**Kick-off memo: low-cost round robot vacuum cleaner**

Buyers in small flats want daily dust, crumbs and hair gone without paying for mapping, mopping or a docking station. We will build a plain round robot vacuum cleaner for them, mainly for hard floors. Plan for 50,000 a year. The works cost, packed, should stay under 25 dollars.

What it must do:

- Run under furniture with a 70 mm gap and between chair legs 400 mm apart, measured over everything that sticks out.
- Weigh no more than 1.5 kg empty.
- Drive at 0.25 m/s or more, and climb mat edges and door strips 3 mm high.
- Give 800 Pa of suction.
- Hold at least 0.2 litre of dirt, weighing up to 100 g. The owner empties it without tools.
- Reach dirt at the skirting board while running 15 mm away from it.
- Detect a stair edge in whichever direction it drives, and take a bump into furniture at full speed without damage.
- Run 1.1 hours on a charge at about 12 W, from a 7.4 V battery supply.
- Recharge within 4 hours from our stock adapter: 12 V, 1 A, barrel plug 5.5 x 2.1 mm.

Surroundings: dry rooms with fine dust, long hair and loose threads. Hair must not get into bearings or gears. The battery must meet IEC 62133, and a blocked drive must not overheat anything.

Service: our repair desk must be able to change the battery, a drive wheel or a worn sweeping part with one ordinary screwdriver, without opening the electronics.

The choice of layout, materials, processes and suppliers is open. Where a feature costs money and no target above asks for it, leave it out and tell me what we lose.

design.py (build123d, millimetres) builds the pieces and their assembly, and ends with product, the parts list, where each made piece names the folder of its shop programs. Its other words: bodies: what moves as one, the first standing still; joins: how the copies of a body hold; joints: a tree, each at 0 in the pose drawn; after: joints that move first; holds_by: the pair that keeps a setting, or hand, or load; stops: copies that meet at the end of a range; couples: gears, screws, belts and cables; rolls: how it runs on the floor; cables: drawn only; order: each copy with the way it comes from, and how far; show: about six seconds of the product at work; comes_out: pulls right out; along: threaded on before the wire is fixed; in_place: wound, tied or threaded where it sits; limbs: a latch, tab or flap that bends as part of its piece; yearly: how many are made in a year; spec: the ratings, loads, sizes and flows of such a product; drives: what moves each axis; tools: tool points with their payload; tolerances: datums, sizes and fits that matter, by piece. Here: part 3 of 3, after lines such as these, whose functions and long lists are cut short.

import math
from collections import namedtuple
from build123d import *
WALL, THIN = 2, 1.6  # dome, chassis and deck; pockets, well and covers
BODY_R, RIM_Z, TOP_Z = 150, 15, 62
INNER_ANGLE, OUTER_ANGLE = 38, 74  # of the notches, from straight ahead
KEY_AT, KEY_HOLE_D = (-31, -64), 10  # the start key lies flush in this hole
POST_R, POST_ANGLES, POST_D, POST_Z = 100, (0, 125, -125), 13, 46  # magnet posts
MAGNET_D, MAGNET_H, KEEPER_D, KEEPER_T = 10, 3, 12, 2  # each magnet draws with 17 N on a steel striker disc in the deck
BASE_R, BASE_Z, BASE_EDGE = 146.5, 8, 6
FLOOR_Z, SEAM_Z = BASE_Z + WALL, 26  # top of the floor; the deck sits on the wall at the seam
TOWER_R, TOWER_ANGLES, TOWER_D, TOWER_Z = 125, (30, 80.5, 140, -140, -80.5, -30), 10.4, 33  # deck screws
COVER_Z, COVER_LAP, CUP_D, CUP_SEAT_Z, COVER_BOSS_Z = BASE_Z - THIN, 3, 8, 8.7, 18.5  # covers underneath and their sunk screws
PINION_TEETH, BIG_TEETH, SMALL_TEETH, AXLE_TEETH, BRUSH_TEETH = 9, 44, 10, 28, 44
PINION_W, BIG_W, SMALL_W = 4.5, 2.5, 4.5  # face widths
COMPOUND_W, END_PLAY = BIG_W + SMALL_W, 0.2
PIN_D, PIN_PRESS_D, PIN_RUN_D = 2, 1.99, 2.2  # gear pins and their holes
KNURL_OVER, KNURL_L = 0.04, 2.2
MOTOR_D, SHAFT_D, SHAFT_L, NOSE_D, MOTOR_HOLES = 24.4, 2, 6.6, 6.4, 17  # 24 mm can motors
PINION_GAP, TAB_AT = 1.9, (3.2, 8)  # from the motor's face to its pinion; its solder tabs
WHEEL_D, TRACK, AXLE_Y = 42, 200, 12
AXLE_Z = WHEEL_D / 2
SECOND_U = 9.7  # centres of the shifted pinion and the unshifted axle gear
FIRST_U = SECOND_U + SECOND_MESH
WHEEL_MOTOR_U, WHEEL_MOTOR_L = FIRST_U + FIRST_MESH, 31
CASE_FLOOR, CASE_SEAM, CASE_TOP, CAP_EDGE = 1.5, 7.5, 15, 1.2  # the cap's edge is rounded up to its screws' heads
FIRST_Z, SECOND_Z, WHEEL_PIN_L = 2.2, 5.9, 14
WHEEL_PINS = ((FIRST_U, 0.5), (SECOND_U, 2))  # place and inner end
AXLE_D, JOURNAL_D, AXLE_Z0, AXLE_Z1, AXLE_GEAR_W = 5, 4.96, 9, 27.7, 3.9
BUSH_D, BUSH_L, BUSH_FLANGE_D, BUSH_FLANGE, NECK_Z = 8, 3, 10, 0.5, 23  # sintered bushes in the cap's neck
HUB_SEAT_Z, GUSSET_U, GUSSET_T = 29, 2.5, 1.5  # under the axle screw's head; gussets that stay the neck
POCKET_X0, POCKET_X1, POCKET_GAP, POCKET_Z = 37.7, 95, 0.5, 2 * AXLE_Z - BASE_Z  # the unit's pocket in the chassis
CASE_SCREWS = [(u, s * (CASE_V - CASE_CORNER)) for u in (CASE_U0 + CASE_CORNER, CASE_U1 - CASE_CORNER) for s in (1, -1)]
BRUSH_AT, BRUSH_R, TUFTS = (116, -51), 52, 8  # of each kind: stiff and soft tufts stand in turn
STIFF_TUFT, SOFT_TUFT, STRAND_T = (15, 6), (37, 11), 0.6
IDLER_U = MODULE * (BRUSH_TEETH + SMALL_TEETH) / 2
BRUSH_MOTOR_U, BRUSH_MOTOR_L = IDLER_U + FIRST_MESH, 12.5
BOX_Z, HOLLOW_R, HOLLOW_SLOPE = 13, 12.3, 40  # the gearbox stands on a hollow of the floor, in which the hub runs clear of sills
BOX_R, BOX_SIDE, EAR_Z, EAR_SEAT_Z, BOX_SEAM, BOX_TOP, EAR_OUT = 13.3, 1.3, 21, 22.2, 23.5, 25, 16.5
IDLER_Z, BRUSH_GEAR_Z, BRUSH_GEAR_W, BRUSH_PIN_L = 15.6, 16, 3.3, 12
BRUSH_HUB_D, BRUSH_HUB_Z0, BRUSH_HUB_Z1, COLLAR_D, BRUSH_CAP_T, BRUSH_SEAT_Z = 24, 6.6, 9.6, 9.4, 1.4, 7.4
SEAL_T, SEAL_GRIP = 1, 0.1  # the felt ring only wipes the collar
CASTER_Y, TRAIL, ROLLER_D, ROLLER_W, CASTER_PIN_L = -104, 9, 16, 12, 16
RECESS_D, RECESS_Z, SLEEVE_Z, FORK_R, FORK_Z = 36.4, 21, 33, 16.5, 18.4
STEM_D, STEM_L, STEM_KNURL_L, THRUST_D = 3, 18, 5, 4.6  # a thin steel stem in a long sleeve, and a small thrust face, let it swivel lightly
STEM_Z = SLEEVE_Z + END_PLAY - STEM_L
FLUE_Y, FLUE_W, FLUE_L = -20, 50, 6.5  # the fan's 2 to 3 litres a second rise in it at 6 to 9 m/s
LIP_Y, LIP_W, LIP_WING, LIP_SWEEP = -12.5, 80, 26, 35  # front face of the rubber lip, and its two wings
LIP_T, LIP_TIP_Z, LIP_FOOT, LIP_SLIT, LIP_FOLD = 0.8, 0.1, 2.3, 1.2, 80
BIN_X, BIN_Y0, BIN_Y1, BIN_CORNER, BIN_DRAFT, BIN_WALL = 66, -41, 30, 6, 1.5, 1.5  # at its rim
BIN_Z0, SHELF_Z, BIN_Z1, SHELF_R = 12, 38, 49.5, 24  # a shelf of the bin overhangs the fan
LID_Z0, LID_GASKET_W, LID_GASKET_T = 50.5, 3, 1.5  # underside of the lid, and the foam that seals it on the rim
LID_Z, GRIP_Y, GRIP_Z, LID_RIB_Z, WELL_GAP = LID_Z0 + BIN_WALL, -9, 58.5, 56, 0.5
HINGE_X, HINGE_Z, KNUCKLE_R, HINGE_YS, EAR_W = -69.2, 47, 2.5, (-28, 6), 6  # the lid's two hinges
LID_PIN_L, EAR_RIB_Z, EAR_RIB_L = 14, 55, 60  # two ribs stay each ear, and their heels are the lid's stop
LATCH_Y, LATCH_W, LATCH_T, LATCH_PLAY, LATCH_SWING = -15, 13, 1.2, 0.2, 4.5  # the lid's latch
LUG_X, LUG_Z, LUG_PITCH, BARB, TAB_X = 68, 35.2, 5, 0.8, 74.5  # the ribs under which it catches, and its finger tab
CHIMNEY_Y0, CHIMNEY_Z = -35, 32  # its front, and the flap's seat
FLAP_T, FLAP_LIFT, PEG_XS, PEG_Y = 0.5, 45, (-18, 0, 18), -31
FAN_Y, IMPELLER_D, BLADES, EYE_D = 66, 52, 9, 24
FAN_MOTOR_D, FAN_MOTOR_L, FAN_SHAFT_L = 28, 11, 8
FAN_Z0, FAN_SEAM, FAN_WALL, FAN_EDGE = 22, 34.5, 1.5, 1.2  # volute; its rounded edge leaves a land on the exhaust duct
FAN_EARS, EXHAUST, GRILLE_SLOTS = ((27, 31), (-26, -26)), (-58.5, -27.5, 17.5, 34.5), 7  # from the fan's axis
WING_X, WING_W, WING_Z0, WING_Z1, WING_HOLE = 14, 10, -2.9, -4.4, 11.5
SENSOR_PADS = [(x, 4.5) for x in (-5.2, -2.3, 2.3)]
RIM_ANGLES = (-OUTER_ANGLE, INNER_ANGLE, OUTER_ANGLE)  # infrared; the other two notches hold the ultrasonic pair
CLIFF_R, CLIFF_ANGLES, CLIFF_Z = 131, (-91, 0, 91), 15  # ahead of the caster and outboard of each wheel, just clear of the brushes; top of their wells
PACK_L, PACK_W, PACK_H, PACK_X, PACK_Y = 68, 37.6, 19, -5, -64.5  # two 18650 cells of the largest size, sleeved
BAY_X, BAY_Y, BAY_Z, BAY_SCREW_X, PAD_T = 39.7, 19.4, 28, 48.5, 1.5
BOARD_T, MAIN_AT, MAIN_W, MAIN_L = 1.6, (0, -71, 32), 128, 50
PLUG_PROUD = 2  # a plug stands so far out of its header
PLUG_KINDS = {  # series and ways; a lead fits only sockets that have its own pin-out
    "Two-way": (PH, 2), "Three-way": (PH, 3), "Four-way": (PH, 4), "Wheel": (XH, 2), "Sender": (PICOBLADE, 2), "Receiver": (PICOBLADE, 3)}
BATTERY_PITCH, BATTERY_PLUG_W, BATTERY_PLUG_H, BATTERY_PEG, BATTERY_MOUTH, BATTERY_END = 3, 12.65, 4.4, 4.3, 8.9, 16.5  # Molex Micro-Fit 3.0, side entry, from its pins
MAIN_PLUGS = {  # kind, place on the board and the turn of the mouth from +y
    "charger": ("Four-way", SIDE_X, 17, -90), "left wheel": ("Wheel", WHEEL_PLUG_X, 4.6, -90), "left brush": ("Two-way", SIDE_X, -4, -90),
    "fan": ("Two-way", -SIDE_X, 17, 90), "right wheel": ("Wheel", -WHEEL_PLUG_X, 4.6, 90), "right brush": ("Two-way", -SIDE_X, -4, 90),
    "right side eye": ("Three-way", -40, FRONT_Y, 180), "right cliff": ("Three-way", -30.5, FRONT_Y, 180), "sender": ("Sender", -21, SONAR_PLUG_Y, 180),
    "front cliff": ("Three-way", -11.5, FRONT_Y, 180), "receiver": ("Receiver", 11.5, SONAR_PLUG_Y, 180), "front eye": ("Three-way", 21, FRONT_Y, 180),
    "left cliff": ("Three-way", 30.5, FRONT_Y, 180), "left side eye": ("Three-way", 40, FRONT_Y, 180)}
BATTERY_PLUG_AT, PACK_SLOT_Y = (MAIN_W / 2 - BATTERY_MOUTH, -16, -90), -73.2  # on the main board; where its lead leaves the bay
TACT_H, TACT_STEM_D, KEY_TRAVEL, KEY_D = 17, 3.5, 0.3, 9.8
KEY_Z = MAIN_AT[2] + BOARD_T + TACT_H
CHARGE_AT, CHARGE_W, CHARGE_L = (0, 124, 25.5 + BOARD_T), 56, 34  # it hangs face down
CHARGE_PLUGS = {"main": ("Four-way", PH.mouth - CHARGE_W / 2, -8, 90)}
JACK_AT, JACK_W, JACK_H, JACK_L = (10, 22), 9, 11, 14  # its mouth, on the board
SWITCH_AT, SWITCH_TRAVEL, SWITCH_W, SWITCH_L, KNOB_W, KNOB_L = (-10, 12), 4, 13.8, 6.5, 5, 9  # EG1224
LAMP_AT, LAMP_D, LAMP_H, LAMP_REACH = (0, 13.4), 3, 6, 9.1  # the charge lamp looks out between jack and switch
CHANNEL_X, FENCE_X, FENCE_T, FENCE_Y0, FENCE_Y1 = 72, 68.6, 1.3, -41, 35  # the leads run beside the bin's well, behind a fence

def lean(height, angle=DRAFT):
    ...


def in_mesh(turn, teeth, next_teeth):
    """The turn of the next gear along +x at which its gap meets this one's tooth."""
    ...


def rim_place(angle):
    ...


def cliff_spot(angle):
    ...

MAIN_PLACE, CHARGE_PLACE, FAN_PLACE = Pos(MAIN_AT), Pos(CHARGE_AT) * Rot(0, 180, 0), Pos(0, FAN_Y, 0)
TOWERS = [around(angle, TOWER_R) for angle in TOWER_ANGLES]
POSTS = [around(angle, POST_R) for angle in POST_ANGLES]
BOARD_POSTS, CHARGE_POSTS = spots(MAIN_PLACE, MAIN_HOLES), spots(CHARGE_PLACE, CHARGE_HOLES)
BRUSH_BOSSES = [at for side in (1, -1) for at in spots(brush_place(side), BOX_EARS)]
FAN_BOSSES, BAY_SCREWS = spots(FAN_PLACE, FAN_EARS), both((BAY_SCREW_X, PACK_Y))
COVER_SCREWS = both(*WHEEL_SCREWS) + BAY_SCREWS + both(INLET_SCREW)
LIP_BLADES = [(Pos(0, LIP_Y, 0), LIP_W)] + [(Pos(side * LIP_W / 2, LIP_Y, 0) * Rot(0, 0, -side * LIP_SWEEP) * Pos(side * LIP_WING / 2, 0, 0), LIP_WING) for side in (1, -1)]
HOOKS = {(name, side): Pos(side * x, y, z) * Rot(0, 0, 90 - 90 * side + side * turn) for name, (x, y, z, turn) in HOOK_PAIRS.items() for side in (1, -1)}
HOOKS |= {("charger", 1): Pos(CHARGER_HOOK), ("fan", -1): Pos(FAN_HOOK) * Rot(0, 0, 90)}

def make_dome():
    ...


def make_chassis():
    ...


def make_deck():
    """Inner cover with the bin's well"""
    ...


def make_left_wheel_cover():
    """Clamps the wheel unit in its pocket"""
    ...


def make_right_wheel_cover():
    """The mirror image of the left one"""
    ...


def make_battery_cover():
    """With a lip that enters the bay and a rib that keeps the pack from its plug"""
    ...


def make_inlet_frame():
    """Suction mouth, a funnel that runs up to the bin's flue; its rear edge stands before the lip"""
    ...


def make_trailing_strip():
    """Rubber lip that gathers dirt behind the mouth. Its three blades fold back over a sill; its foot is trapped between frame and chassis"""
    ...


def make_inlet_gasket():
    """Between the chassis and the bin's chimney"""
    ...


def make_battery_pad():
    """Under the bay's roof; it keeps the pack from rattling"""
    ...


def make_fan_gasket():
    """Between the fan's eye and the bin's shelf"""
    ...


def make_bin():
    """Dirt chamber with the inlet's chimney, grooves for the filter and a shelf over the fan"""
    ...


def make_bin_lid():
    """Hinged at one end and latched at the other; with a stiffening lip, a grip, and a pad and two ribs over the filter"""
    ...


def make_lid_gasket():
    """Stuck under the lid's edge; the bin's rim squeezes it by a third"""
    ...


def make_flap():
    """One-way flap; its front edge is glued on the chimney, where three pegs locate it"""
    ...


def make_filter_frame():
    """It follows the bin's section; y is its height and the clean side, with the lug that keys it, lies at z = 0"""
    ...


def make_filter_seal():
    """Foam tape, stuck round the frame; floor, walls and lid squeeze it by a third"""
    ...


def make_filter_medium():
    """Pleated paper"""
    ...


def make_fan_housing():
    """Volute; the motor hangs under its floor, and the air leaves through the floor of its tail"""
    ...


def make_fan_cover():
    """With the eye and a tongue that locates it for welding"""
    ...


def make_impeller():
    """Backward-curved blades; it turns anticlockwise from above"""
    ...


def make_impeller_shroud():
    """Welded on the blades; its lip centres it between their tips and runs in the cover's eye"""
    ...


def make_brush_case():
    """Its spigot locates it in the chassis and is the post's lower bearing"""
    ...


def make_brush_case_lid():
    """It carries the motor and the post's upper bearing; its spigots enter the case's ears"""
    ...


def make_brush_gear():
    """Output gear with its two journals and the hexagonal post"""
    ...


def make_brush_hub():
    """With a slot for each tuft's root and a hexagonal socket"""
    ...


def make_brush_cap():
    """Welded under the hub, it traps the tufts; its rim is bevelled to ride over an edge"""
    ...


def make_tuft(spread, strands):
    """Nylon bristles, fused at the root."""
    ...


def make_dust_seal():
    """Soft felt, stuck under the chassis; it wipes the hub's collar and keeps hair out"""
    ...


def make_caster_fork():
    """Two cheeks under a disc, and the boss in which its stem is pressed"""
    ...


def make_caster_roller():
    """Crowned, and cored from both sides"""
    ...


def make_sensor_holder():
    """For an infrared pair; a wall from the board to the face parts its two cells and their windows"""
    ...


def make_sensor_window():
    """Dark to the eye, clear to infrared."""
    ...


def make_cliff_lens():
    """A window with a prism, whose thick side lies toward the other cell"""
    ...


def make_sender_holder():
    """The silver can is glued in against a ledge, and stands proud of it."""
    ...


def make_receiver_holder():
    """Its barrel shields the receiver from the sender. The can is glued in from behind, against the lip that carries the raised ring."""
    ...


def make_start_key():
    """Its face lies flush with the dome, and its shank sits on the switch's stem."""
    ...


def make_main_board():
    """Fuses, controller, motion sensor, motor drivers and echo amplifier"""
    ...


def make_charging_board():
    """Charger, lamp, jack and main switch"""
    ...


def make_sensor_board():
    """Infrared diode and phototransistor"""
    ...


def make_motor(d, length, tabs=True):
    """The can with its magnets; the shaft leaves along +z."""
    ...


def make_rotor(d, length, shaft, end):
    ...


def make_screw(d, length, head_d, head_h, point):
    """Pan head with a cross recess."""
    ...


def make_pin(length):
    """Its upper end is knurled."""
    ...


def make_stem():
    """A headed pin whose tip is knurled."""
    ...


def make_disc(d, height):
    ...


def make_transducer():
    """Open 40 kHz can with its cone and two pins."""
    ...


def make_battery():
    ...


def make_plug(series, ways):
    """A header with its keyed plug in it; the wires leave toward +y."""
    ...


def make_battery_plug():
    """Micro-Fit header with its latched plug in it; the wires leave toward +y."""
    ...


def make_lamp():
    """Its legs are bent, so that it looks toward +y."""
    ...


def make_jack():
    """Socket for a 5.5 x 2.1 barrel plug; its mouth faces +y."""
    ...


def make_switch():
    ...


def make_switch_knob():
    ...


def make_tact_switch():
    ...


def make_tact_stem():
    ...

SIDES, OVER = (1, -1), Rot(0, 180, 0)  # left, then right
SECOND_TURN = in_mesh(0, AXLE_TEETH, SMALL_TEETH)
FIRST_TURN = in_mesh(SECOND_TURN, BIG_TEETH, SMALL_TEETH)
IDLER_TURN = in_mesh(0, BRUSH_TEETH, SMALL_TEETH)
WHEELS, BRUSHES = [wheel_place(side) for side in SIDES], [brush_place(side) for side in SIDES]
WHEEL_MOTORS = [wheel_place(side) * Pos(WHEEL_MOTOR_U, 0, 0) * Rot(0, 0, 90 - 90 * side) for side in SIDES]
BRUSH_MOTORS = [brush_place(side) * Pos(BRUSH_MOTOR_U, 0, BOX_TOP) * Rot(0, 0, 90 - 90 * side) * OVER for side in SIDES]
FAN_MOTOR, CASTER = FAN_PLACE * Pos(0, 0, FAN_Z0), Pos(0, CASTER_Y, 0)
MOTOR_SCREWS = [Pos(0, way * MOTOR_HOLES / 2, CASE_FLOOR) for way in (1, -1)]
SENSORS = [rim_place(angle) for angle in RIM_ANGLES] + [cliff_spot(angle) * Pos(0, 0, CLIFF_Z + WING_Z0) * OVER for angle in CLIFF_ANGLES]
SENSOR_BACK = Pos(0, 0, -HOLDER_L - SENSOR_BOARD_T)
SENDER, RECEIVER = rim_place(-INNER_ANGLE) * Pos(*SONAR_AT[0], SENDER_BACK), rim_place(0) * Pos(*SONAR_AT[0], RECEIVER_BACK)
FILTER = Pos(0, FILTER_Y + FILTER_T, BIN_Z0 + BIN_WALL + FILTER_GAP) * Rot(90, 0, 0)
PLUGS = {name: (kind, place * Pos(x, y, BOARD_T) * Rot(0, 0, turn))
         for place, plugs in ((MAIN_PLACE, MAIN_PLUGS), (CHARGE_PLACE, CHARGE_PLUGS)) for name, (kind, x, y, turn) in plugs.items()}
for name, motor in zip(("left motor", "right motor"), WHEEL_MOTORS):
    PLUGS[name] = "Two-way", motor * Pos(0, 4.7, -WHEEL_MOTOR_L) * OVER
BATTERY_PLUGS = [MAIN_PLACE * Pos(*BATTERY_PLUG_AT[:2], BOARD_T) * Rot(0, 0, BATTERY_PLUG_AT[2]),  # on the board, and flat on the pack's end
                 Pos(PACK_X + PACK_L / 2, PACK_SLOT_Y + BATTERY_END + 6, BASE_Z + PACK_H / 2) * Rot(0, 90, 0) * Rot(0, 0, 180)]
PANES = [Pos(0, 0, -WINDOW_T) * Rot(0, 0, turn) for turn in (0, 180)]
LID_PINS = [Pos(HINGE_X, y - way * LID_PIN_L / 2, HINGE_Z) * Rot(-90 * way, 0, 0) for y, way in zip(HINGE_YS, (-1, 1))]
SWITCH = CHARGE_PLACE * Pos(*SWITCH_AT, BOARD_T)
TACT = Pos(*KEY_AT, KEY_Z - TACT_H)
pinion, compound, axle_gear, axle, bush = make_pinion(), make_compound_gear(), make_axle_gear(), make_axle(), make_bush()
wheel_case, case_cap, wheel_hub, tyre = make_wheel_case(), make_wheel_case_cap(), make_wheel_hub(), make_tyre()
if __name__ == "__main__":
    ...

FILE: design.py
    brush_case, case_lid, brush_gear, brush_hub = make_brush_case(), make_brush_case_lid(), make_brush_gear(), make_brush_hub()
    brush_cap, stiff_tuft, soft_tuft, dust_seal = make_brush_cap(), make_tuft(*STIFF_TUFT), make_tuft(*SOFT_TUFT), make_dust_seal()
    wheel_motor, wheel_rotor = make_motor(MOTOR_D, WHEEL_MOTOR_L), make_rotor(MOTOR_D, WHEEL_MOTOR_L, SHAFT_L, SHAFT_D)
    brush_motor, brush_rotor = make_motor(MOTOR_D, BRUSH_MOTOR_L), make_rotor(MOTOR_D, BRUSH_MOTOR_L, SHAFT_L, SHAFT_D)
    holder, window, lens, sensor_board, transducer = make_sensor_holder(), make_sensor_window(), make_cliff_lens(), make_sensor_board(), make_transducer()
    short_screw, long_screw = make_screw(2.6, 8, 4.9, 2.16, True), make_screw(2.6, 10, 4.9, 2.16, True)
    small_screw, case_screw = make_screw(2.2, 6.5, 4.2, 1.83, True), make_screw(2.2, 13, 4.2, 1.83, True)
    motor_screw, axle_screw = make_screw(2, 4, 4, 1.6, False), make_screw(2.5, 6, 5, 2.1, False)
    wheel_pin, brush_pin, lid_pin = make_pin(WHEEL_PIN_L), make_pin(BRUSH_PIN_L), make_pin(LID_PIN_L)
    magnet, keeper = make_disc(MAGNET_D, MAGNET_H), make_disc(KEEPER_D, KEEPER_T)
    plug, battery_plug = {kind: make_plug(*sizes) for kind, sizes in PLUG_KINDS.items()}, make_battery_plug()
    assembly = Compound(children=[
        make_chassis(),  # Chassis-1
        make_deck(),  # Deck-1
        make_dome(),  # Dome-1
        *[Pos(x, y, POST_Z) * magnet for x, y in POSTS],  # Magnet
        *[Pos(x, y, POST_Z - KEEPER_T) * keeper for x, y in POSTS],  # Keeper
        *[Pos(x, y, TOWER_Z - WALL) * OVER * long_screw for x, y in TOWERS],  # Deck screw
        *[at * wheel_case for at in WHEELS],  # Wheel case
        *[at * case_cap for at in WHEELS],  # Wheel case cap
        *[at * Pos(u, v, CASE_TOP) * case_screw for at in WHEELS for u, v in CASE_SCREWS],  # Case screw
        *[at * wheel_motor for at in WHEEL_MOTORS],  # Wheel motor
        *[at * wheel_rotor for at in WHEEL_MOTORS],  # Wheel motor rotor
        *[at * Pos(WHEEL_MOTOR_U, 0, PINION_GAP) * Rot(0, 0, in_mesh(FIRST_TURN, BIG_TEETH, PINION_TEETH)) * pinion for at in WHEELS],  # Pinion
        *[at * Pos(u, 0, z) * Rot(0, 0, turn) * compound for at in WHEELS for u, z, turn in ((FIRST_U, FIRST_Z, FIRST_TURN), (SECOND_U, SECOND_Z, SECOND_TURN))],  # Compound gear
        *[at * Pos(u, 0, z) * wheel_pin for at in WHEELS for u, z in WHEEL_PINS],  # Wheel gear pin
        *[at * Pos(0, 0, AXLE_Z0) * axle for at in WHEELS],  # Axle
        *[at * Pos(0, 0, AXLE_Z0) * axle_gear for at in WHEELS],  # Axle gear
        *[at * seat * bush for at in WHEELS for seat in (Pos(0, 0, CASE_TOP - CASE_FLOOR), Pos(0, 0, NECK_Z) * OVER)],  # Bush
        *[at * wheel_hub for at in WHEELS],  # Wheel hub
        *[at * tyre for at in WHEELS],  # Tyre
        *[at * Pos(0, 0, HUB_SEAT_Z) * axle_screw for at in WHEELS],  # Axle screw
        make_left_wheel_cover(),  # Left wheel cover-1
        make_right_wheel_cover(),  # Right wheel cover-1
        *[at * brush_case for at in BRUSHES],  # Brush case
        *[at * case_lid for at in BRUSHES],  # Brush case lid
        *[Pos(x, y, BOX_TOP) * long_screw for x, y in BRUSH_BOSSES],  # Brush unit screw
        *[at * brush_motor for at in BRUSH_MOTORS],  # Brush motor
        *[at * brush_rotor for at in BRUSH_MOTORS],  # Brush motor rotor
        *[at * Pos(BRUSH_MOTOR_U, 0, BOX_TOP - PINION_GAP) * Rot(0, 0, in_mesh(IDLER_TURN, BIG_TEETH, PINION_TEETH)) * Rot(180, 0, 0) * pinion for at in BRUSHES],  # Pinion
        *[at * Pos(IDLER_U, 0, IDLER_Z + COMPOUND_W) * Rot(0, 0, IDLER_TURN) * OVER * compound for at in BRUSHES],  # Compound gear
        *[at * Pos(IDLER_U, 0, BOX_Z + BRUSH_PIN_L) * OVER * brush_pin for at in BRUSHES],  # Brush gear pin
        *[at * brush_gear for at in BRUSHES],  # Brush gear
        *[at * brush_hub for at in BRUSHES],  # Brush hub
        *[at * brush_cap for at in BRUSHES],  # Brush cap
        *[at * Rot(0, 0, 360 * k / TUFTS) * stiff_tuft for at in BRUSHES for k in range(TUFTS)],  # Stiff tuft
        *[at * Rot(0, 0, 360 * (k + 0.5) / TUFTS) * soft_tuft for at in BRUSHES for k in range(TUFTS)],  # Soft tuft
        *[at * Pos(0, 0, BRUSH_SEAT_Z) * OVER * short_screw for at in BRUSHES],  # Brush screw
        *[at * Pos(0, 0, BOX_Z - WALL - SEAL_T) * dust_seal for at in BRUSHES],  # Dust seal
        CASTER * make_caster_fork(),  # Caster fork-1
        CASTER * Pos(0, TRAIL, ROLLER_D / 2) * Rot(0, 90, 0) * make_caster_roller(),  # Caster roller-1
        CASTER * Pos(-CASTER_PIN_L / 2, TRAIL, ROLLER_D / 2) * Rot(0, 90, 0) * make_pin(CASTER_PIN_L),  # Caster pin-1

        CASTER * Pos(0, 0, STEM_Z) * make_stem(),  # Caster stem-1
        FAN_PLACE * make_fan_housing(),  # Fan housing-1
        FAN_PLACE * make_fan_cover(),  # Fan cover-1
        FAN_PLACE * make_impeller(),  # Impeller-1
        FAN_PLACE * make_impeller_shroud(),  # Impeller shroud-1
        FAN_MOTOR * make_motor(FAN_MOTOR_D, FAN_MOTOR_L, tabs=False),  # Fan motor-1
        FAN_MOTOR * make_rotor(FAN_MOTOR_D, FAN_MOTOR_L, FAN_SHAFT_L, SHAFT_D + KNURL_OVER),  # Fan motor rotor-1
        *[at * hole * motor_screw for at in WHEEL_MOTORS + BRUSH_MOTORS + [FAN_MOTOR] for hole in MOTOR_SCREWS],  # Motor screw
        *[Pos(x, y, FAN_Z0 + FAN_WALL) * short_screw for x, y in FAN_BOSSES],  # Fan screw
        FAN_PLACE * Pos(0, 0, FAN_SEAM + FAN_WALL) * make_fan_gasket(),  # Fan gasket-1
        make_inlet_frame(),  # Inlet frame-1
        make_trailing_strip(),  # Trailing strip-1
        Pos(0, 0, FLOOR_Z) * make_inlet_gasket(),  # Inlet gasket-1
        make_bin(),  # Bin-1
        make_bin_lid(),  # Bin lid-1
        Pos(0, 0, LID_Z0 - LID_GASKET_T) * make_lid_gasket(),  # Lid gasket-1
        *[at * lid_pin for at in LID_PINS],  # Lid pin
        Pos(0, 0, CHIMNEY_Z) * make_flap(),  # Flap-1
        FILTER * make_filter_frame(),  # Filter frame-1
        FILTER * make_filter_medium(),  # Filter medium-1
        FILTER * make_filter_seal(),  # Filter seal-1
        Pos(PACK_X, PACK_Y, BASE_Z + PACK_H / 2) * make_battery(),  # Battery-1
        Pos(PACK_X, PACK_Y, BAY_Z - PAD_T) * make_battery_pad(),  # Battery pad-1
        make_battery_cover(),  # Battery cover-1
        *[Pos(x, y, CUP_SEAT_Z) * OVER * short_screw for x, y in COVER_SCREWS],  # Cover screw
        *[at * holder for at in SENSORS],  # Sensor holder
        *[at * cell * window for at in SENSORS[:len(RIM_ANGLES)] for cell in PANES],  # Sensor window
        *[at * cell * lens for at in SENSORS[len(RIM_ANGLES):] for cell in PANES],  # Cliff lens
        *[at * SENSOR_BACK * sensor_board for at in SENSORS],  # Sensor board
        *[at * SENSOR_BACK * OVER * small_screw for at in SENSORS],  # Sensor board screw
        *[cliff_spot(angle) * Pos(WING_HOLE, 0, CLIFF_Z + WING_Z0 - WING_Z1) * small_screw for angle in CLIFF_ANGLES],  # Cliff sensor screw
        rim_place(-INNER_ANGLE) * make_sender_holder(),  # Sender holder-1
        SENDER * transducer,  # Ultrasonic sender-1
        rim_place(0) * make_receiver_holder(),  # Receiver holder-1
        RECEIVER * transducer,  # Ultrasonic receiver-1
        MAIN_PLACE * make_main_board(),  # Main board-1
        CHARGE_PLACE * make_charging_board(),  # Charging board-1
        *[Pos(x, y, z) * short_screw for posts, z in ((BOARD_POSTS, MAIN_AT[2] + BOARD_T), (CHARGE_POSTS, CHARGE_AT[2])) for x, y in posts],  # Board screw
        *[at * plug[kind] for kind, at in PLUGS.values() if kind == "Two-way"],  # Two-way plug
        *[at * plug[kind] for kind, at in PLUGS.values() if kind == "Three-way"],  # Three-way plug
        *[at * plug[kind] for kind, at in PLUGS.values() if kind == "Four-way"],  # Four-way plug
        *[at * plug[kind] for kind, at in PLUGS.values() if kind == "Wheel"],  # Wheel plug
        *[at * plug[kind] for kind, at in PLUGS.values() if kind == "Sender"],  # Sender plug
        *[at * plug[kind] for kind, at in PLUGS.values() if kind == "Receiver"],  # Receiver plug
        *[at * battery_plug for at in BATTERY_PLUGS],  # Battery plug
        CHARGE_PLACE * Pos(*LAMP_AT, BOARD_T) * make_lamp(),  # Charge lamp-1
        CHARGE_PLACE * Pos(*JACK_AT, BOARD_T) * make_jack(),  # Charging jack-1
        SWITCH * make_switch(),  # Main switch-1
        SWITCH * Pos(SWITCH_TRAVEL / 2, 0, 0) * make_switch_knob(),  # Main switch knob-1
        TACT * make_tact_switch(),  # Tact switch-1
        TACT * make_tact_stem(),  # Tact switch stem-1
        Pos(*KEY_AT, KEY_Z) * make_start_key(),  # Start key-1
    ])


# ================================================================ The product
UP, DOWN = [0, 0, 1], [0, 0, -1]


def copies(name, first, count=1):
    return [f"{name}-{first + k}" for k in range(count)]


def plug_copy(name):
    kind = PLUGS[name][0]
    return f"{kind} plug-{[n for n, (k, _) in PLUGS.items() if k == kind].index(name) + 1}"


def point(place, x=0.0, y=0.0, z=0.0):
    return [round(v, 3) for v in (place * Pos(x, y, z)).position]


def heading(place, x, y, z):
    return [round(v, 5) for v in (place * Pos(x, y, z)).position - place.position]


def put(names, way=None, travel=0):
    return {"put": [names] if isinstance(names, str) else names, **({"from": way, "travel": travel} if way else {})}


def hinge(name, at, axis, on="frame"):
    return {"name": name, "type": "hinge", "on": on, "moves": name, "at": at, "axis": axis}


def geared(follows, drive, teeth, drive_teeth, between):
    return {"follows": follows, "drive": drive, "ratio": -drive_teeth / teeth, "between": between}


def made(name, material, finish, **more):
    return name, {"folder": name.lower().replace(" ", "_"), "material": material, "finish": finish, **more}


def bought(name, what, finish=None, material=None, grams=None, **more):
    return name, {"bought": what, **({"finish": finish, "material": material, "grams": grams} if finish else {}), **more}


def motor(name, what, can_grams, rotor_grams):
    tapped = [{"male": False, "d": 2, "pitch": 0.4, "from": [0, y, 0], "to": [0, y, -3.5]} for y in (MOTOR_HOLES / 2, -MOTOR_HOLES / 2)]
    return bought(name, what, "zinc steel", "steel", can_grams, threads=tapped), bought(f"{name} rotor", what, "copper", "steel", rotor_grams)


# ---------------------------------------------------------------- Leads
BATTERY_WIRE, POWER_WIRE, SIGNAL_WIRE = 1.3, 1.1, 0.9  # 22, 24 and 28 AWG


def ends(place, terminals, *moves):
    """For each core, its terminal and the corners by which it leaves the part, given in the part's own frame and returned in the product's."""
    runs = [[Vector(terminal)] for terminal in terminals]
    for move in moves:
        runs = [run + [run[-1] + Vector(move)] for run in runs]
    return [[Vector(point(place, *p)) for p in run] for run in runs]


def from_plug(name, reach=5.0):
    kind, place = PLUGS[name]
    series, ways = PLUG_KINDS[kind]
    return ends(place, [(((ways - 1) / 2 - k) * series.pitch, series.mouth + PLUG_PROUD, series.height / 2) for k in range(ways)], (0, reach, 0))


def from_battery_plug(k, reach):
    return ends(BATTERY_PLUGS[k], [(x * BATTERY_PITCH, BATTERY_END, BATTERY_PLUG_H / 2) for x in (-1, 0, 1)], (0, reach, 0))


def lead(start, via, end, d, colours=("red", "black", "yellow", "green")):
    """One cable for each core, side by side, with every corner rounded to four diameters."""
    cores = []
    for k, (first, last, colour) in enumerate(zip(start, end, colours)):
        aside = Vector(0.75, 0.75, 0.75) * d * (k - (len(start) - 1) / 2)
        path = first + [Vector(p) + aside for p in via] + last[::-1]
        through = [(path[0], path[1] - path[0])]
        for a, b, c in zip(path, path[1:], path[2:]):
            cut = min(4 * d * math.tan(math.radians((b - a).get_angle(c - b)) / 2), (b - through[-1][0]).length - 0.3, (c - b).length - 0.3)
            through += [(b - (b - a).normalized() * cut, b - a), (b + (c - b).normalized() * cut, c - b)]
        through.append((path[-1], path[-1] - path[-2]))
        cores.append({"d": d, "finish": f"{colour} plastic", "through": [["frame", [round(v, 2) for v in p], [round(v, 3) for v in way.normalized()]] for p, way in through]})
    return cores


def sensor_pads(k, *moves):
    return ends(SENSORS[k] * SENSOR_BACK, [(x, y, 0) for x, y in SENSOR_PADS], *moves)


def sonar_pins(place, *moves):
    return ends(place, [(x, 0, -2.5) for x in (2.5, -2.5)], *moves)


def hooked(name, side, z, reach=6.0):
    """The two corners between which a lead runs straight under a hook, so high above its foot."""
    return [point(HOOKS[name, side], 0, side * y, z) for y in (-reach, reach)]


def beside_well(side, z, rise_y):
    """Back along the channel, under its two hooks, then up and under the hook on the wheel pocket's roof."""
    x, roof = side * CHANNEL_X, POCKET_Z + THIN + z
    return [(x, FENCE_Y0 - 3, FLOOR_Z + z), (x, rise_y, FLOOR_Z + z), (x, rise_y, roof), *hooked("pocket", side, z)]


bodies, joints, couples, drives, joins, groups, cables = {"frame": ["Chassis-1"]}, [], [], [], [], [], []
for n, (side, hand) in enumerate(zip(SIDES, ("left", "right")), 1):
    out, inward, unit, box, across = [side, 0, 0], [-side, 0, 0], WHEELS[n - 1], BRUSHES[n - 1], [1, 0, 0]
    first, second, idler = f"Compound gear-{2 * n - 1}", f"Compound gear-{2 * n}", f"Compound gear-{n + 4}"
    pins, bushes = copies("Wheel gear pin", 2 * n - 1, 2), copies("Bush", 2 * n - 1, 2)
    tufts = [copy for kind in ("Stiff", "Soft") for copy in copies(f"{kind} tuft", TUFTS * (n - 1) + 1, TUFTS)]
    bodies |= {f"{hand} wheel": [f"{name}-{n}" for name in ("Axle", "Axle gear", "Wheel hub", "Tyre", "Axle screw")],
               f"{hand} second gear": [second], f"{hand} first gear": [first], f"{hand} wheel rotor": [f"Wheel motor rotor-{n}", f"Pinion-{n}"],
               f"{hand} brush": [f"{name}-{n}" for name in ("Brush gear", "Brush hub", "Brush cap", "Brush screw")] + tufts,
               f"{hand} brush idler": [idler], f"{hand} brush rotor": [f"Brush motor rotor-{n}", f"Pinion-{n + 2}"]}
    joints += [hinge(f"{hand} wheel", [side * TRACK / 2, AXLE_Y, AXLE_Z], across), hinge(f"{hand} second gear", point(unit, SECOND_U, 0, CASE_SEAM), across),
               hinge(f"{hand} first gear", point(unit, FIRST_U, 0, CASE_SEAM), across), hinge(f"{hand} wheel rotor", point(unit, WHEEL_MOTOR_U), across),
               hinge(f"{hand} brush", point(box, 0, 0, BOX_Z), UP), hinge(f"{hand} brush idler", point(box, IDLER_U, 0, EAR_Z), UP),
               hinge(f"{hand} brush rotor", point(box, BRUSH_MOTOR_U, 0, BOX_TOP), UP)]
    couples += [geared(f"{hand} second gear", f"{hand} wheel", SMALL_TEETH, AXLE_TEETH, [second, f"Axle gear-{n}"]),
                geared(f"{hand} first gear", f"{hand} second gear", SMALL_TEETH, BIG_TEETH, [first, second]),
                geared(f"{hand} wheel rotor", f"{hand} first gear", PINION_TEETH, BIG_TEETH, [f"Pinion-{n}", first]),
                geared(f"{hand} brush idler", f"{hand} brush", SMALL_TEETH, BRUSH_TEETH, [idler, f"Brush gear-{n}"]),
                geared(f"{hand} brush rotor", f"{hand} brush idler", PINION_TEETH, BIG_TEETH, [f"Pinion-{n + 2}", idler])]
    # Wheel: 2.2 mN m at 0.35 A and 8000 rpm, through 60.2 to 1 at 70 %; the peak is that of the driver's limit, 0.5 A.
    # Brush: 0.9 mN m and 4000 rpm through 21.5 to 1 at 80 %; the peak is the stall.
    drives += [{"joint": f"{hand} wheel", "by": [f"Wheel motor-{n}", f"Wheel motor rotor-{n}"], "rated": 0.09, "peak": 0.14, "speed": 795, "brake": False},
               {"joint": f"{hand} brush", "by": [f"Brush motor-{n}", f"Brush motor rotor-{n}"], "rated": 0.015, "peak": 0.06, "speed": 1110, "brake": False}]
    joins += [[f"Pinion-{n}", f"Wheel motor rotor-{n}", "press"], [f"Pinion-{n + 2}", f"Brush motor rotor-{n}", "press"], [f"Axle gear-{n}", f"Axle-{n}", "press"],
              *[[part, f"Wheel case cap-{n}", "press"] for part in pins + bushes], [f"Brush gear pin-{n}", f"Brush case-{n}", "press"],
              [f"Tyre-{n}", f"Wheel hub-{n}", "press"],  # stretched on, over six keys
              [plug_copy(f"{hand} motor"), f"Wheel motor-{n}", "solder"],  # by way of the small tail board that the motor is sold with
              [f"Brush cap-{n}", f"Brush hub-{n}", "weld"], *[[tuft, f"Brush hub-{n}", "glue"] for tuft in tufts], [f"Dust seal-{n}", "Chassis-1", "glue"]]
    groups += [
        {"group": f"{hand} motor half", "steps": [put([f"Wheel motor-{n}", f"Wheel motor rotor-{n}"]), put(f"Pinion-{n}", out, 8), put(plug_copy(f"{hand} motor"), inward, 8),
                                                  put(f"Wheel case-{n}", out, 12), put(copies("Motor screw", 2 * n - 1, 2), out, 15)]},
        {"group": f"{hand} axle", "steps": [put(f"Axle-{n}"), put(f"Axle gear-{n}", inward, 8)]},
        {"group": f"{hand} tyred hub", "steps": [put(f"Wheel hub-{n}"), put(f"Tyre-{n}", inward, 18)]},
        {"group": f"{hand} wheel unit", "steps": [put(f"Wheel case cap-{n}"), put(bushes[0], inward, 12), put(bushes[1], out, 8), put(pins, inward, 10), put(f"@{hand} axle", inward, 28),
                                                  put(second, inward, 15), put(first, inward, 12), put(f"@{hand} motor half", inward, 12), put(copies("Case screw", 4 * n - 3, 4), out, 22),
                                                  put(f"@{hand} tyred hub", out, 15), put(f"Axle screw-{n}", out, 12)]},
        {"group": f"{hand} brush lid", "steps": [put([f"Brush motor-{n}", f"Brush motor rotor-{n}"]), put(f"Pinion-{n + 2}", DOWN, 8), put(f"Brush case lid-{n}", DOWN, 10),
                                                 put(copies("Motor screw", 2 * n + 3, 2), DOWN, 10)]},
        {"group": f"{hand} brush unit", "steps": [put(f"Brush case-{n}"), put(f"Brush gear pin-{n}", UP, 15), put(f"Brush gear-{n}", UP, 20), put(idler, UP, 12), put(f"@{hand} brush lid", UP, 10)]},
        {"group": f"{hand} bristle wheel", "steps": [put(f"Brush hub-{n}"), put(tufts[:TUFTS], DOWN, 6), put(tufts[TUFTS:], DOWN, 6), put(f"Brush cap-{n}", DOWN, 8)]}]
    slack = [(side * x, y, 46) for x, y in ((56, 72), (44, 72))]  # lets the wheel unit down far enough to unplug it
    cables += lead(from_plug(f"{hand} wheel", 6), [(side * CHANNEL_X, -58, 28), (side * CHANNEL_X, -53, 16)] + beside_well(side, 2, 30.5) + slack, from_plug(f"{hand} motor", 13), POWER_WIRE)
    cables += lead(from_plug(f"{hand} brush", 6), [], ends(BRUSH_MOTORS[n - 1], [(way * TAB_AT[0], TAB_AT[1] + 1, -BRUSH_MOTOR_L - 2) for way in (-side, side)], (0, 7, 0)), POWER_WIRE)
    cables += lead(from_plug(f"{hand} side eye", 5), [(side * 48, -102, 19), *hooked("tower", side, 5.3), *hooked("brush", side, 5), (side * 107, -81, 30), (side * 120, -56, 30)],
                   sensor_pads(side + 1, (0, 0, -4), (0, 8, 0)), SIGNAL_WIRE)
    cables += lead(from_plug(f"{hand} cliff", 6), [(side * 42, -103, 18), *hooked("tower", side, 3.5), *hooked("brush", side, 2.5), (side * 105, -82, 13), (side * 106, -78, 30),
                                                   (side * 114, -34, 29.5), *hooked("arch", side, 3.5, 7), (side * 116, -8, 30)], sensor_pads(side + 4, (0, 0, -9)), SIGNAL_WIRE)

for k, at in enumerate(SENSORS, 1):
    looks, back = heading(at, 0, 0, 1), heading(at, 0, 0, -1)
    panes = copies("Sensor window", 2 * k - 1, 2) if k <= len(RIM_ANGLES) else copies("Cliff lens", 2 * (k - len(RIM_ANGLES)) - 1, 2)
    joins += [[copy, f"Sensor holder-{k}", "glue"] for copy in panes]
    groups.append({"group": f"sensor {k}", "steps": [put(f"Sensor holder-{k}"), put(panes, looks, 4), put(f"Sensor board-{k}", back, 10), put(f"Sensor board screw-{k}", back, 10)]})

# The lid opens until the heels of its ears meet the bin's wall
HEEL = Vector(lean(EAR_RIB_Z - LID_Z) - KNUCKLE_R, EAR_RIB_Z - HINGE_Z)
LID_OPEN = round(360 - math.degrees(math.acos((-BIN_X - HINGE_X + lean(10, BIN_DRAFT)) / HEEL.length) + math.atan2(HEEL.Y, HEEL.X)))
DOME_LIFT, BIN_LIFT = 200, 50

BLACK, WHITE, GREY = "black plastic", "white plastic", "dark grey plastic"
SLIDE_SWITCH, TACT_SWITCH = "slide switch EG1224 SPDT, right angle, 15 V 0.5 A", "tact switch 6 x 6 x 17, 12 V 50 mA, 3.5 N, with return spring"

product = {
    "name": "Domed robot vacuum cleaner",
    "yearly": 50000,
    "pieces": dict([
        made("Dome", "ABS", "#eeeeee plastic"), made("Chassis", "ABS", BLACK), made("Deck", "ABS", BLACK),
        made("Left wheel cover", "ABS", BLACK), made("Right wheel cover", "ABS", BLACK), made("Battery cover", "ABS", BLACK),
        made("Wheel case", "ABS", GREY), made("Wheel case cap", "ABS", GREY), made("Wheel hub", "ABS", GREY), made("Tyre", "rubber NR", "black rubber"),
        made("Pinion", "brass C360", "brass"), made("Compound gear", "acetal (POM)", WHITE), made("Axle gear", "acetal (POM)", WHITE),
        made("Axle", "free-cutting steel 11SMnPb30", "nickel"),
        made("Brush case", "ABS", GREY), made("Brush case lid", "ABS", GREY), made("Brush gear", "acetal (POM)", WHITE),
        made("Brush hub", "ABS", BLACK), made("Brush cap", "ABS", BLACK), made("Dust seal", "felt", "black felt"),
        made("Caster fork", "acetal (POM)", BLACK), made("Caster roller", "PA6", WHITE),
        made("Fan housing", "ABS", GREY), made("Fan cover", "ABS", GREY), made("Impeller", "ABS", "grey plastic"), made("Impeller shroud", "ABS", "grey plastic"),
        made("Fan gasket", "foam", "black foam"), made("Inlet gasket", "foam", "black foam"), made("Inlet frame", "ABS", GREY), made("Trailing strip", "rubber NBR", "black rubber"),
        made("Battery pad", "foam", "black foam"), made("Lid gasket", "foam", "black foam"), made("Cliff lens", "PC", "#1a2224 plastic"),
        made("Bin", "ABS", "clear"), made("Bin lid", "ABS", "clear"),  # MABS, the clear kind of ABS
        made("Flap", "rubber NBR", "black rubber"), made("Filter frame", "ABS", WHITE),
        made("Sensor holder", "ABS", BLACK), made("Sensor window", "PC", "#1a2224 plastic"), made("Sender holder", "ABS", BLACK), made("Receiver holder", "ABS", BLACK),
        made("Start key", "PC", "#e6e6e6 plastic"),  # opal: it lets the lamp's light through
        made("Main board", "FR4", "green plastic"), made("Charging board", "FR4", "green plastic"), made("Sensor board", "FR4", "green plastic"),
        *motor("Wheel motor", "brushed DC motor 370, 7.4 V 2 W 8000 rpm, plain shaft 2 mm, face tapped M2 on 17", 32, 15),
        *motor("Brush motor", "brushed DC motor 300, 7.4 V 0.6 W 4000 rpm, plain shaft 2 mm, face tapped M2 on 17", 15, 6),
        *motor("Fan motor", "brushless DC motor with built-in driver and ball bearings, 7.4 V 6 W 14000 rpm, knurled shaft, face tapped M2 on 17", 18, 10),
        bought("Battery", "Li-ion battery pack 2S1P 18650, 7.4 V 2500 mAh, with protection board and thermistor", "blue plastic", "PVC", 98),
        bought("Stiff tuft", "nylon bristle tuft, 0.25 filaments, 45 long", "#161616 plastic", "PA6", 0.15, flexible=True),
        bought("Soft tuft", "nylon bristle tuft, 0.12 filaments, 45 long", "#d4d4d4 plastic", "PA6", 0.2, flexible=True),
        bought("Filter medium", "pleated filter paper E10, 121 x 31 x 6.6", "white paper", "paper", 3),
        bought("Filter seal", "self-adhesive PU foam tape 6 x 1.5", "black foam", "foam", 0.3),
        bought("Bush", "sintered bronze flanged bush 5 x 8 x 3", "bronze", "sintered bronze", 0.8),
        bought("Ultrasonic sender", "ultrasonic transmitter 40 kHz, 10 mm", "chrome", "aluminium", 0.6, inside=BLACK),
        bought("Ultrasonic receiver", "ultrasonic receiver 40 kHz, 10 mm", BLACK, "ABS", 0.6),
        bought("Two-way plug", "JST PH 2-way connector, header with keyed plug, 2 A", WHITE, "PA6", 0.3),
        bought("Three-way plug", "JST PH 3-way connector, header with keyed plug, 2 A", WHITE, "PA6", 0.4),
        bought("Four-way plug", "JST PH 4-way connector, header with keyed plug, 2 A", WHITE, "PA6", 0.5),
        bought("Wheel plug", "JST XH 2-way connector, header with keyed plug, 3 A", WHITE, "PA6", 0.5),
        bought("Sender plug", "Molex PicoBlade 2-way connector, header with keyed plug, 1 A", WHITE, "PA6", 0.1),
        bought("Receiver plug", "Molex PicoBlade 3-way connector, header with keyed plug, 1 A", WHITE, "PA6", 0.15),
        bought("Battery plug", "Molex Micro-Fit 3.0 3-way connector, header with latched plug, 5 A", BLACK, "PA6", 1.3),
        bought("Charge lamp", "red LED 3 mm, right angle, 2 V 20 mA", "red plastic", "acrylic", 0.15),
        bought("Charging jack", "DC jack socket 5.5 x 2.1 for boards, 12 V 2 A", BLACK, "PBT", 1.3),
        bought("Main switch", SLIDE_SWITCH, "zinc steel", "steel", 1.2), bought("Main switch knob", SLIDE_SWITCH, BLACK, "acetal (POM)", 0.2),
        bought("Tact switch", TACT_SWITCH, "zinc steel", "PA6", 0.2), bought("Tact switch stem", TACT_SWITCH, BLACK, "PA6", 0.05),
        bought("Magnet", "MAGNET 10x3"), bought("Keeper", f"steel striker disc for magnets, {KEEPER_D} x {KEEPER_T}, zinc plated", "zinc steel", "steel", 1.8),
        bought("Caster stem", f"steel pin {STEM_D} x {STEM_L} with flat head, knurled at the tip", "steel", "steel", 1.15),
        *[bought(f"{name} pin", f"steel pin {PIN_D} x {length}, knurled at one end", "steel", "steel", round(0.0246 * length, 2))
          for name, length in (("Wheel gear", WHEEL_PIN_L), ("Brush gear", BRUSH_PIN_L), ("Caster", CASTER_PIN_L), ("Lid", LID_PIN_L))],
        bought("Motor screw", "ISO7045 M2x4"), bought("Axle screw", "ISO7045 M2.5x6"),  # both with a locking patch on the thread
        bought("Case screw", "TAPPING 2.2x13"),
        *[bought(f"{name} screw", "TAPPING 2.6x10") for name in ("Deck", "Brush unit")],
        *[bought(f"{name} screw", "TAPPING 2.6x8") for name in ("Cover", "Board", "Fan", "Brush")],
        *[bought(f"{name} screw", "TAPPING 2.2x6.5") for name in ("Sensor board", "Cliff sensor")]]),
    "bodies": bodies | {
        "fan": ["Fan motor rotor-1", "Impeller-1", "Impeller shroud-1"],
        "caster swivel": ["Caster fork-1", "Caster pin-1", "Caster stem-1"], "caster roll": ["Caster roller-1"],
        "dome": ["Dome-1", *copies("Magnet", 1, 3)],
        "bin": ["Bin-1", *copies("Lid pin", 1, 2), "Flap-1", "Filter frame-1", "Filter medium-1", "Filter seal-1"],  # with the lid open, the filter pulls out
        "lid": ["Bin lid-1", "Lid gasket-1"],
        "start key": ["Start key-1", "Tact switch stem-1"], "main switch": ["Main switch knob-1"]},
    "joins": joins + [
        *[[f"Magnet-{k}", "Dome-1", "glue"] for k in (1, 2, 3)], *[[f"Keeper-{k}", "Deck-1", "glue"] for k in (1, 2, 3)],
        ["Caster pin-1", "Caster fork-1", "press"], ["Caster stem-1", "Caster fork-1", "press"],
        ["Impeller-1", "Fan motor rotor-1", "press"], ["Impeller shroud-1", "Impeller-1", "weld"], ["Fan cover-1", "Fan housing-1", "weld"],
        ["Fan gasket-1", "Fan cover-1", "glue"], ["Inlet gasket-1", "Chassis-1", "glue"], ["Trailing strip-1", "Inlet frame-1", "glue"],
        *[[pin, "Bin-1", "press"] for pin in copies("Lid pin", 1, 2)], ["Lid gasket-1", "Bin lid-1", "glue"],
        ["Flap-1", "Bin-1", "glue"], ["Filter medium-1", "Filter frame-1", "glue"], ["Filter seal-1", "Filter frame-1", "glue"],
        ["Ultrasonic sender-1", "Sender holder-1", "glue"], ["Ultrasonic receiver-1", "Receiver holder-1", "glue"],
        *[[plug_copy(name), "Main board-1", "solder"] for name in MAIN_PLUGS], *[[plug_copy(name), "Charging board-1", "solder"] for name in CHARGE_PLUGS],
        ["Battery plug-1", "Main board-1", "solder"], ["Battery plug-2", "Battery-1", "solder"],  # the second header stands on the pack's protection board
        ["Battery pad-1", "Chassis-1", "glue"], ["Tact switch-1", "Main board-1", "solder"], ["Start key-1", "Tact switch stem-1", "press"],
        ["Charging jack-1", "Charging board-1", "solder"], ["Main switch-1", "Charging board-1", "solder"], ["Charge lamp-1", "Charging board-1", "solder"]],
    "joints": joints + [
        hinge("fan", point(FAN_MOTOR), UP), hinge("caster swivel", point(CASTER, 0, 0, RECESS_Z), UP),
        hinge("caster roll", point(CASTER, 0, TRAIL, ROLLER_D / 2), [1, 0, 0], on="caster swivel"),
        {"name": "dome", "type": "slide", "on": "frame", "moves": "dome", "at": [0, 0, POST_Z], "axis": UP, "range": [0, DOME_LIFT], "comes_out": True,
         "holds_by": ["Magnet-1", "Keeper-1"]},
        {"name": "bin", "type": "slide", "on": "frame", "moves": "bin", "at": [0, 0, BIN_Z0], "axis": UP, "range": [0, BIN_LIFT], "comes_out": True,
         "after": {"dome": DOME_LIFT}, "holds_by": "hand"},  # the dome holds it down; lifted, it falls back
        {**hinge("lid", [HINGE_X, HINGE_YS[0], HINGE_Z], [0, -1, 0], on="bin"), "range": [0, LID_OPEN],
         "after": {"dome": DOME_LIFT, "bin": BIN_LIFT, "latch": LATCH_SWING}, "holds_by": "hand"},  # the latch keeps it shut
        {"name": "start key", "type": "slide", "on": "frame", "moves": "start key", "at": [*KEY_AT, KEY_Z], "axis": UP, "range": [-KEY_TRAVEL, 0], "holds_by": ["Tact switch-1", "Tact switch stem-1"]},
        {"name": "main switch", "type": "slide", "on": "frame", "moves": "main switch", "at": point(SWITCH), "axis": [1, 0, 0], "range": [0, SWITCH_TRAVEL], "holds_by": ["Main switch-1", "Main switch knob-1"]}],
    "stops": [{"joint": "dome", "at": 0, "between": ["Magnet-1", "Keeper-1"]}, {"joint": "bin", "at": 0, "between": ["Bin-1", "Deck-1"]},
              *[{"joint": "lid", "at": at, "between": ["Bin lid-1", "Bin-1"]} for at in (0, LID_OPEN)],
              *[{"joint": "start key", "at": at, "between": ["Tact switch stem-1", "Tact switch-1"]} for at in (-KEY_TRAVEL, 0)],
              *[{"joint": "main switch", "at": at, "between": ["Main switch knob-1", "Main switch-1"]} for at in (0, SWITCH_TRAVEL)]],
    "limbs": [{"name": "flap", "of": "Flap-1", "box": [[-FLUE_W, PEG_Y + 3, -1], [FLUE_W, FLUE_Y + FLUE_L, 2]], "at": [0, PEG_Y + 3, CHIMNEY_Z + FLAP_T], "axis": [1, 0, 0], "range": [0, FLAP_LIFT]},
              {"name": "latch", "of": "Bin lid-1", "box": [[BIN_X + 0.5, LATCH_Y - LATCH_W, LUG_Z - 5], [TAB_X + 1, LATCH_Y + LATCH_W, BIN_Z1 - 0.1]],
               "at": [LUG_X + 2 * LATCH_PLAY + LATCH_T / 2, LATCH_Y, BIN_Z1], "axis": [0, -1, 0], "range": [0, LATCH_SWING]},
              *[{"name": name, "of": "Trailing strip-1", "box": [[x0, LIP_Y - LIP_WING, 0], [x1, LIP_Y + 2, BASE_Z - LIP_T]],
                 "at": point(place, 0, LIP_T, BASE_Z - LIP_T), "axis": heading(place, 1, 0, 0), "range": [0, LIP_FOLD]}
                for name, (place, _), (x0, x1) in zip(("lip", "left lip wing", "right lip wing"), LIP_BLADES, ((-LIP_W / 2, LIP_W / 2), (LIP_W / 2, LIP_W), (-LIP_W, -LIP_W / 2)))]],
    "couples": couples,
    "drives": drives + [{"joint": "fan", "by": ["Fan motor-1", "Fan motor rotor-1"], "rated": 0.0027, "peak": 0.005, "speed": 84000, "brake": False}],
    "tools": [{"on": "Bin-1", "at": [0, 0, BIN_Z0], "payload_kg": 0.1}],  # the dust that it carries
    "rolls": {"along": [0, -1, 0], "wheels": [["left wheel", "Tyre-1"], ["right wheel", "Tyre-2"], ["caster roll", "Caster roller-1"]]},
    # Rails
    #   12 V, 1 A: adapter, jack, fuse, charger on the charging board; it gives the pack 8.4 V at 0.83 A, by the charger lead and a fuse of 1.5 A on the main board.
    #   7.4 V, 1.6 A running and 3.2 A with every drive at its peak: pack, battery lead with 5 A plugs (and the thermistor's core), fuse of 3.5 A, MOSFET.
    #     The main switch, in series with the jack's break contact, works only that MOSFET's gate, and so cuts every load.
    #   3.3 V, 0.1 A: regulator on the main board, for controller, motion sensor, echo amplifier, sensors, lamp and Hall switch.
    # Loads and inputs
    #   Wheel motors: 0.3 A running; a dual bridge driver with its own dead time chops each at 0.5 A; wheel leads.
    #   Brush motors (0.08 A) and fan (0.8 A): MOSFET, diode and a shunt that shows a jam; brush and fan leads.
    #     These three sockets have one pin-out. The left brush's cores go to the opposite tabs of its motor, so that both brushes sweep inward.
    #   Ultrasonic sender: two pins of the controller. Receiver: echo amplifier. Their two-core leads; the third way of the receiver's plug is empty, and keys it.
    #   Three rim eyes and three cliff sensors: one analogue input each; three-core leads.
    #   An accelerometer and gyro on the main board feels a bump, holds the heading, and shows a robot that doesn't follow its wheels.
    #   The Hall switch stops the drives when the dome is lifted.
    "cables": cables
    + lead(from_battery_plug(0, 10), [(82, -87, 20), (58, -84, 20), (56, PACK_SLOT_Y, 17.5)], from_battery_plug(1, 6), BATTERY_WIRE)  # slack, to let the pack out
    + lead(from_plug("charger", 6), [(CHANNEL_X, -50, 22)] + beside_well(1, 4.9, 26) + [(64, 70, 40), (54, 82, 14), *hooked("charger", 1, 4)], from_plug("main", 16), POWER_WIRE)
    + lead(from_plug("fan", 6), [(-CHANNEL_X, -50, 22)] + beside_well(-1, 4.9, 26) + [(-63, 69, 40), (-55, 71, 14), *hooked("fan", -1, 4)],
           ends(FAN_MOTOR, [(-FAN_MOTOR_D / 2 - 2.5, y, 2.75 - FAN_MOTOR_L) for y in (-1.5, 1.5)], (-8, 0, 0)), POWER_WIRE)
    + lead(from_plug("front cliff", 6), [], sensor_pads(4, (0, 0, -13)), SIGNAL_WIRE)
    + lead(from_plug("front eye", 7), [(38, -104, 17), *hooked("tower", 1, 1.7)], sensor_pads(1, (0, 0, -5)), SIGNAL_WIRE)
    + lead(from_plug("sender", 7), [(-38, -104, 17), *hooked("tower", -1, 1.7)], sonar_pins(SENDER, (0, 0, -7)), SIGNAL_WIRE, ("blue", "white"))
    + lead(from_plug("receiver", 8)[:2], [], sonar_pins(RECEIVER, (0, 0, -3.4), (0, 12, 0)), SIGNAL_WIRE, ("blue", "white")),

    "tolerances": {"Pinion": {"features": [{"at": [0, 0, PINION_W / 2], "size": "H7"}]}},  # the bore stays tight on the thinnest shaft
    "order": groups + [
        {"group": "sender", "steps": [put("Sender holder-1"), put("Ultrasonic sender-1", heading(SENDER, 0, 0, 1), 12)]},
        {"group": "receiver", "steps": [put("Receiver holder-1"), put("Ultrasonic receiver-1", heading(RECEIVER, 0, 0, -1), 15)]},
        {"group": "caster", "steps": [put("Caster fork-1"), put("Caster roller-1", DOWN, 15), put("Caster pin-1", [1, 0, 0], 24)]},
        {"group": "fan wheel", "steps": [put("Impeller-1"), put("Impeller shroud-1", UP, 5)]},
        {"group": "fan unit", "steps": [put(["Fan motor-1", "Fan motor rotor-1"]), put("Fan housing-1", UP, 15), put(copies("Motor screw", 9, 2), UP, 18), put("@fan wheel", UP, 15),
                                        put("Fan cover-1", UP, 5), put("Fan gasket-1", UP, 5)]},
        {"group": "inlet", "steps": [put("Inlet frame-1"), put("Trailing strip-1", UP, 12)]},
        {"group": "controller", "steps": [put("Main board-1"), put([plug_copy(name) for name in MAIN_PLUGS] + ["Battery plug-1"], UP, 6), put(["Tact switch-1", "Tact switch stem-1"], UP, 6)]},
        {"group": "charger", "steps": [put("Charging board-1"), put([plug_copy(name) for name in CHARGE_PLUGS] + ["Charging jack-1", "Charge lamp-1"], DOWN, 6), put(["Main switch-1", "Main switch knob-1"], DOWN, 6)]},
        {"group": "pack", "steps": [put("Battery-1"), put("Battery plug-2", [1, 0, 0], 5)]},
        {"group": "inner cover", "steps": [put("Deck-1"), put(copies("Keeper", 1, 3), UP, 20)]},
        {"group": "filter", "steps": [put("Filter frame-1"), put("Filter medium-1", [0, -1, 0], 10), {"put": ["Filter seal-1"], "in_place": "wound"}]},
        {"group": "sealed lid", "steps": [put("Bin lid-1"), put("Lid gasket-1", DOWN, 25)]},
        {"group": "dust bin", "steps": [put("Bin-1"), put("Flap-1", UP, 22), put("@filter", UP, 40), put("@sealed lid", UP, 25), put("Lid pin-1", [0, -1, 0], 25), put("Lid pin-2", [0, 1, 0], 30)]},
        {"group": "shell", "steps": [put("Dome-1"), put(copies("Magnet", 1, 3), DOWN, 35)]},
        put("Chassis-1"),
        put([f"@sensor {k}" for k in (4, 5, 6)], UP, 40), put(copies("Cliff sensor screw", 1, 3), UP, 40),
        put([f"@sensor {k}" for k in (1, 2, 3)] + ["@sender", "@receiver"], UP, 40),
        put("@caster", DOWN, 25), put("Caster stem-1", UP, 30),
        put("@inlet", DOWN, 10), put(copies("Cover screw", 7, 2), DOWN, 15), put("Inlet gasket-1", UP, 40),
        put(["@left brush unit", "@right brush unit"], UP, 45), put(copies("Brush unit screw", 1, 6), UP, 35),
        put("@fan unit", UP, 40), put(copies("Fan screw", 1, 2), UP, 30),
        put(["@controller", "@charger"], UP, 35), put(copies("Board screw", 1, 6), UP, 30),
        put("Battery pad-1", DOWN, 25), put(["@left wheel unit", "@right wheel unit", "@pack"], DOWN, 45),
        put(["Left wheel cover-1", "Right wheel cover-1", "Battery cover-1"], DOWN, 15), put(copies("Cover screw", 1, 6), DOWN, 20),
        put("Start key-1", UP, 20), put("@inner cover", UP, 50), put(copies("Deck screw", 1, 6), DOWN, 45),  # every lead lies under its hooks before the deck goes on
        put(copies("Dust seal", 1, 2), DOWN, 12), put(["@left bristle wheel", "@right bristle wheel"], DOWN, 12), put(copies("Brush screw", 1, 2), DOWN, 15),
        put("@dust bin", UP, 50), put("@shell", UP, 50)],
    "show": [{"move": {"roll": 420, "left brush": -1800, "right brush": 1800, "fan": 10800}, "seconds": 2.6, "steady": True},
             {"move": {"caster swivel": 180, "left brush": -2160, "right brush": 2160, "fan": 12960}, "seconds": 0.5, "steady": True},
             {"move": {"roll": 150, "left brush": -3240, "right brush": 3240, "fan": 19440}, "seconds": 1.6, "steady": True},
             {"move": {"caster swivel": 0, "left brush": -3600, "right brush": 3600, "fan": 21600}, "seconds": 0.5, "steady": True},
             {"move": {"roll": 300, "left brush": -4320, "right brush": 4320, "fan": 25920}, "seconds": 1, "steady": True}],
    "spec": {
        "size": [None, None, TOP_Z],
        "grams": 1300,
        "volts": 7.4, "watts": 12, "run_hours": 1.1,
        "flows": [{"of": "air", "bar": 0.008, "in": [0, FLUE_Y, BASE_Z], "out": [sum(EXHAUST[:2]) / 2, FAN_Y + sum(EXHAUST[2:]) / 2, FLOOR_Z + 3], "open": {"flap": FLAP_LIFT}}]},
}
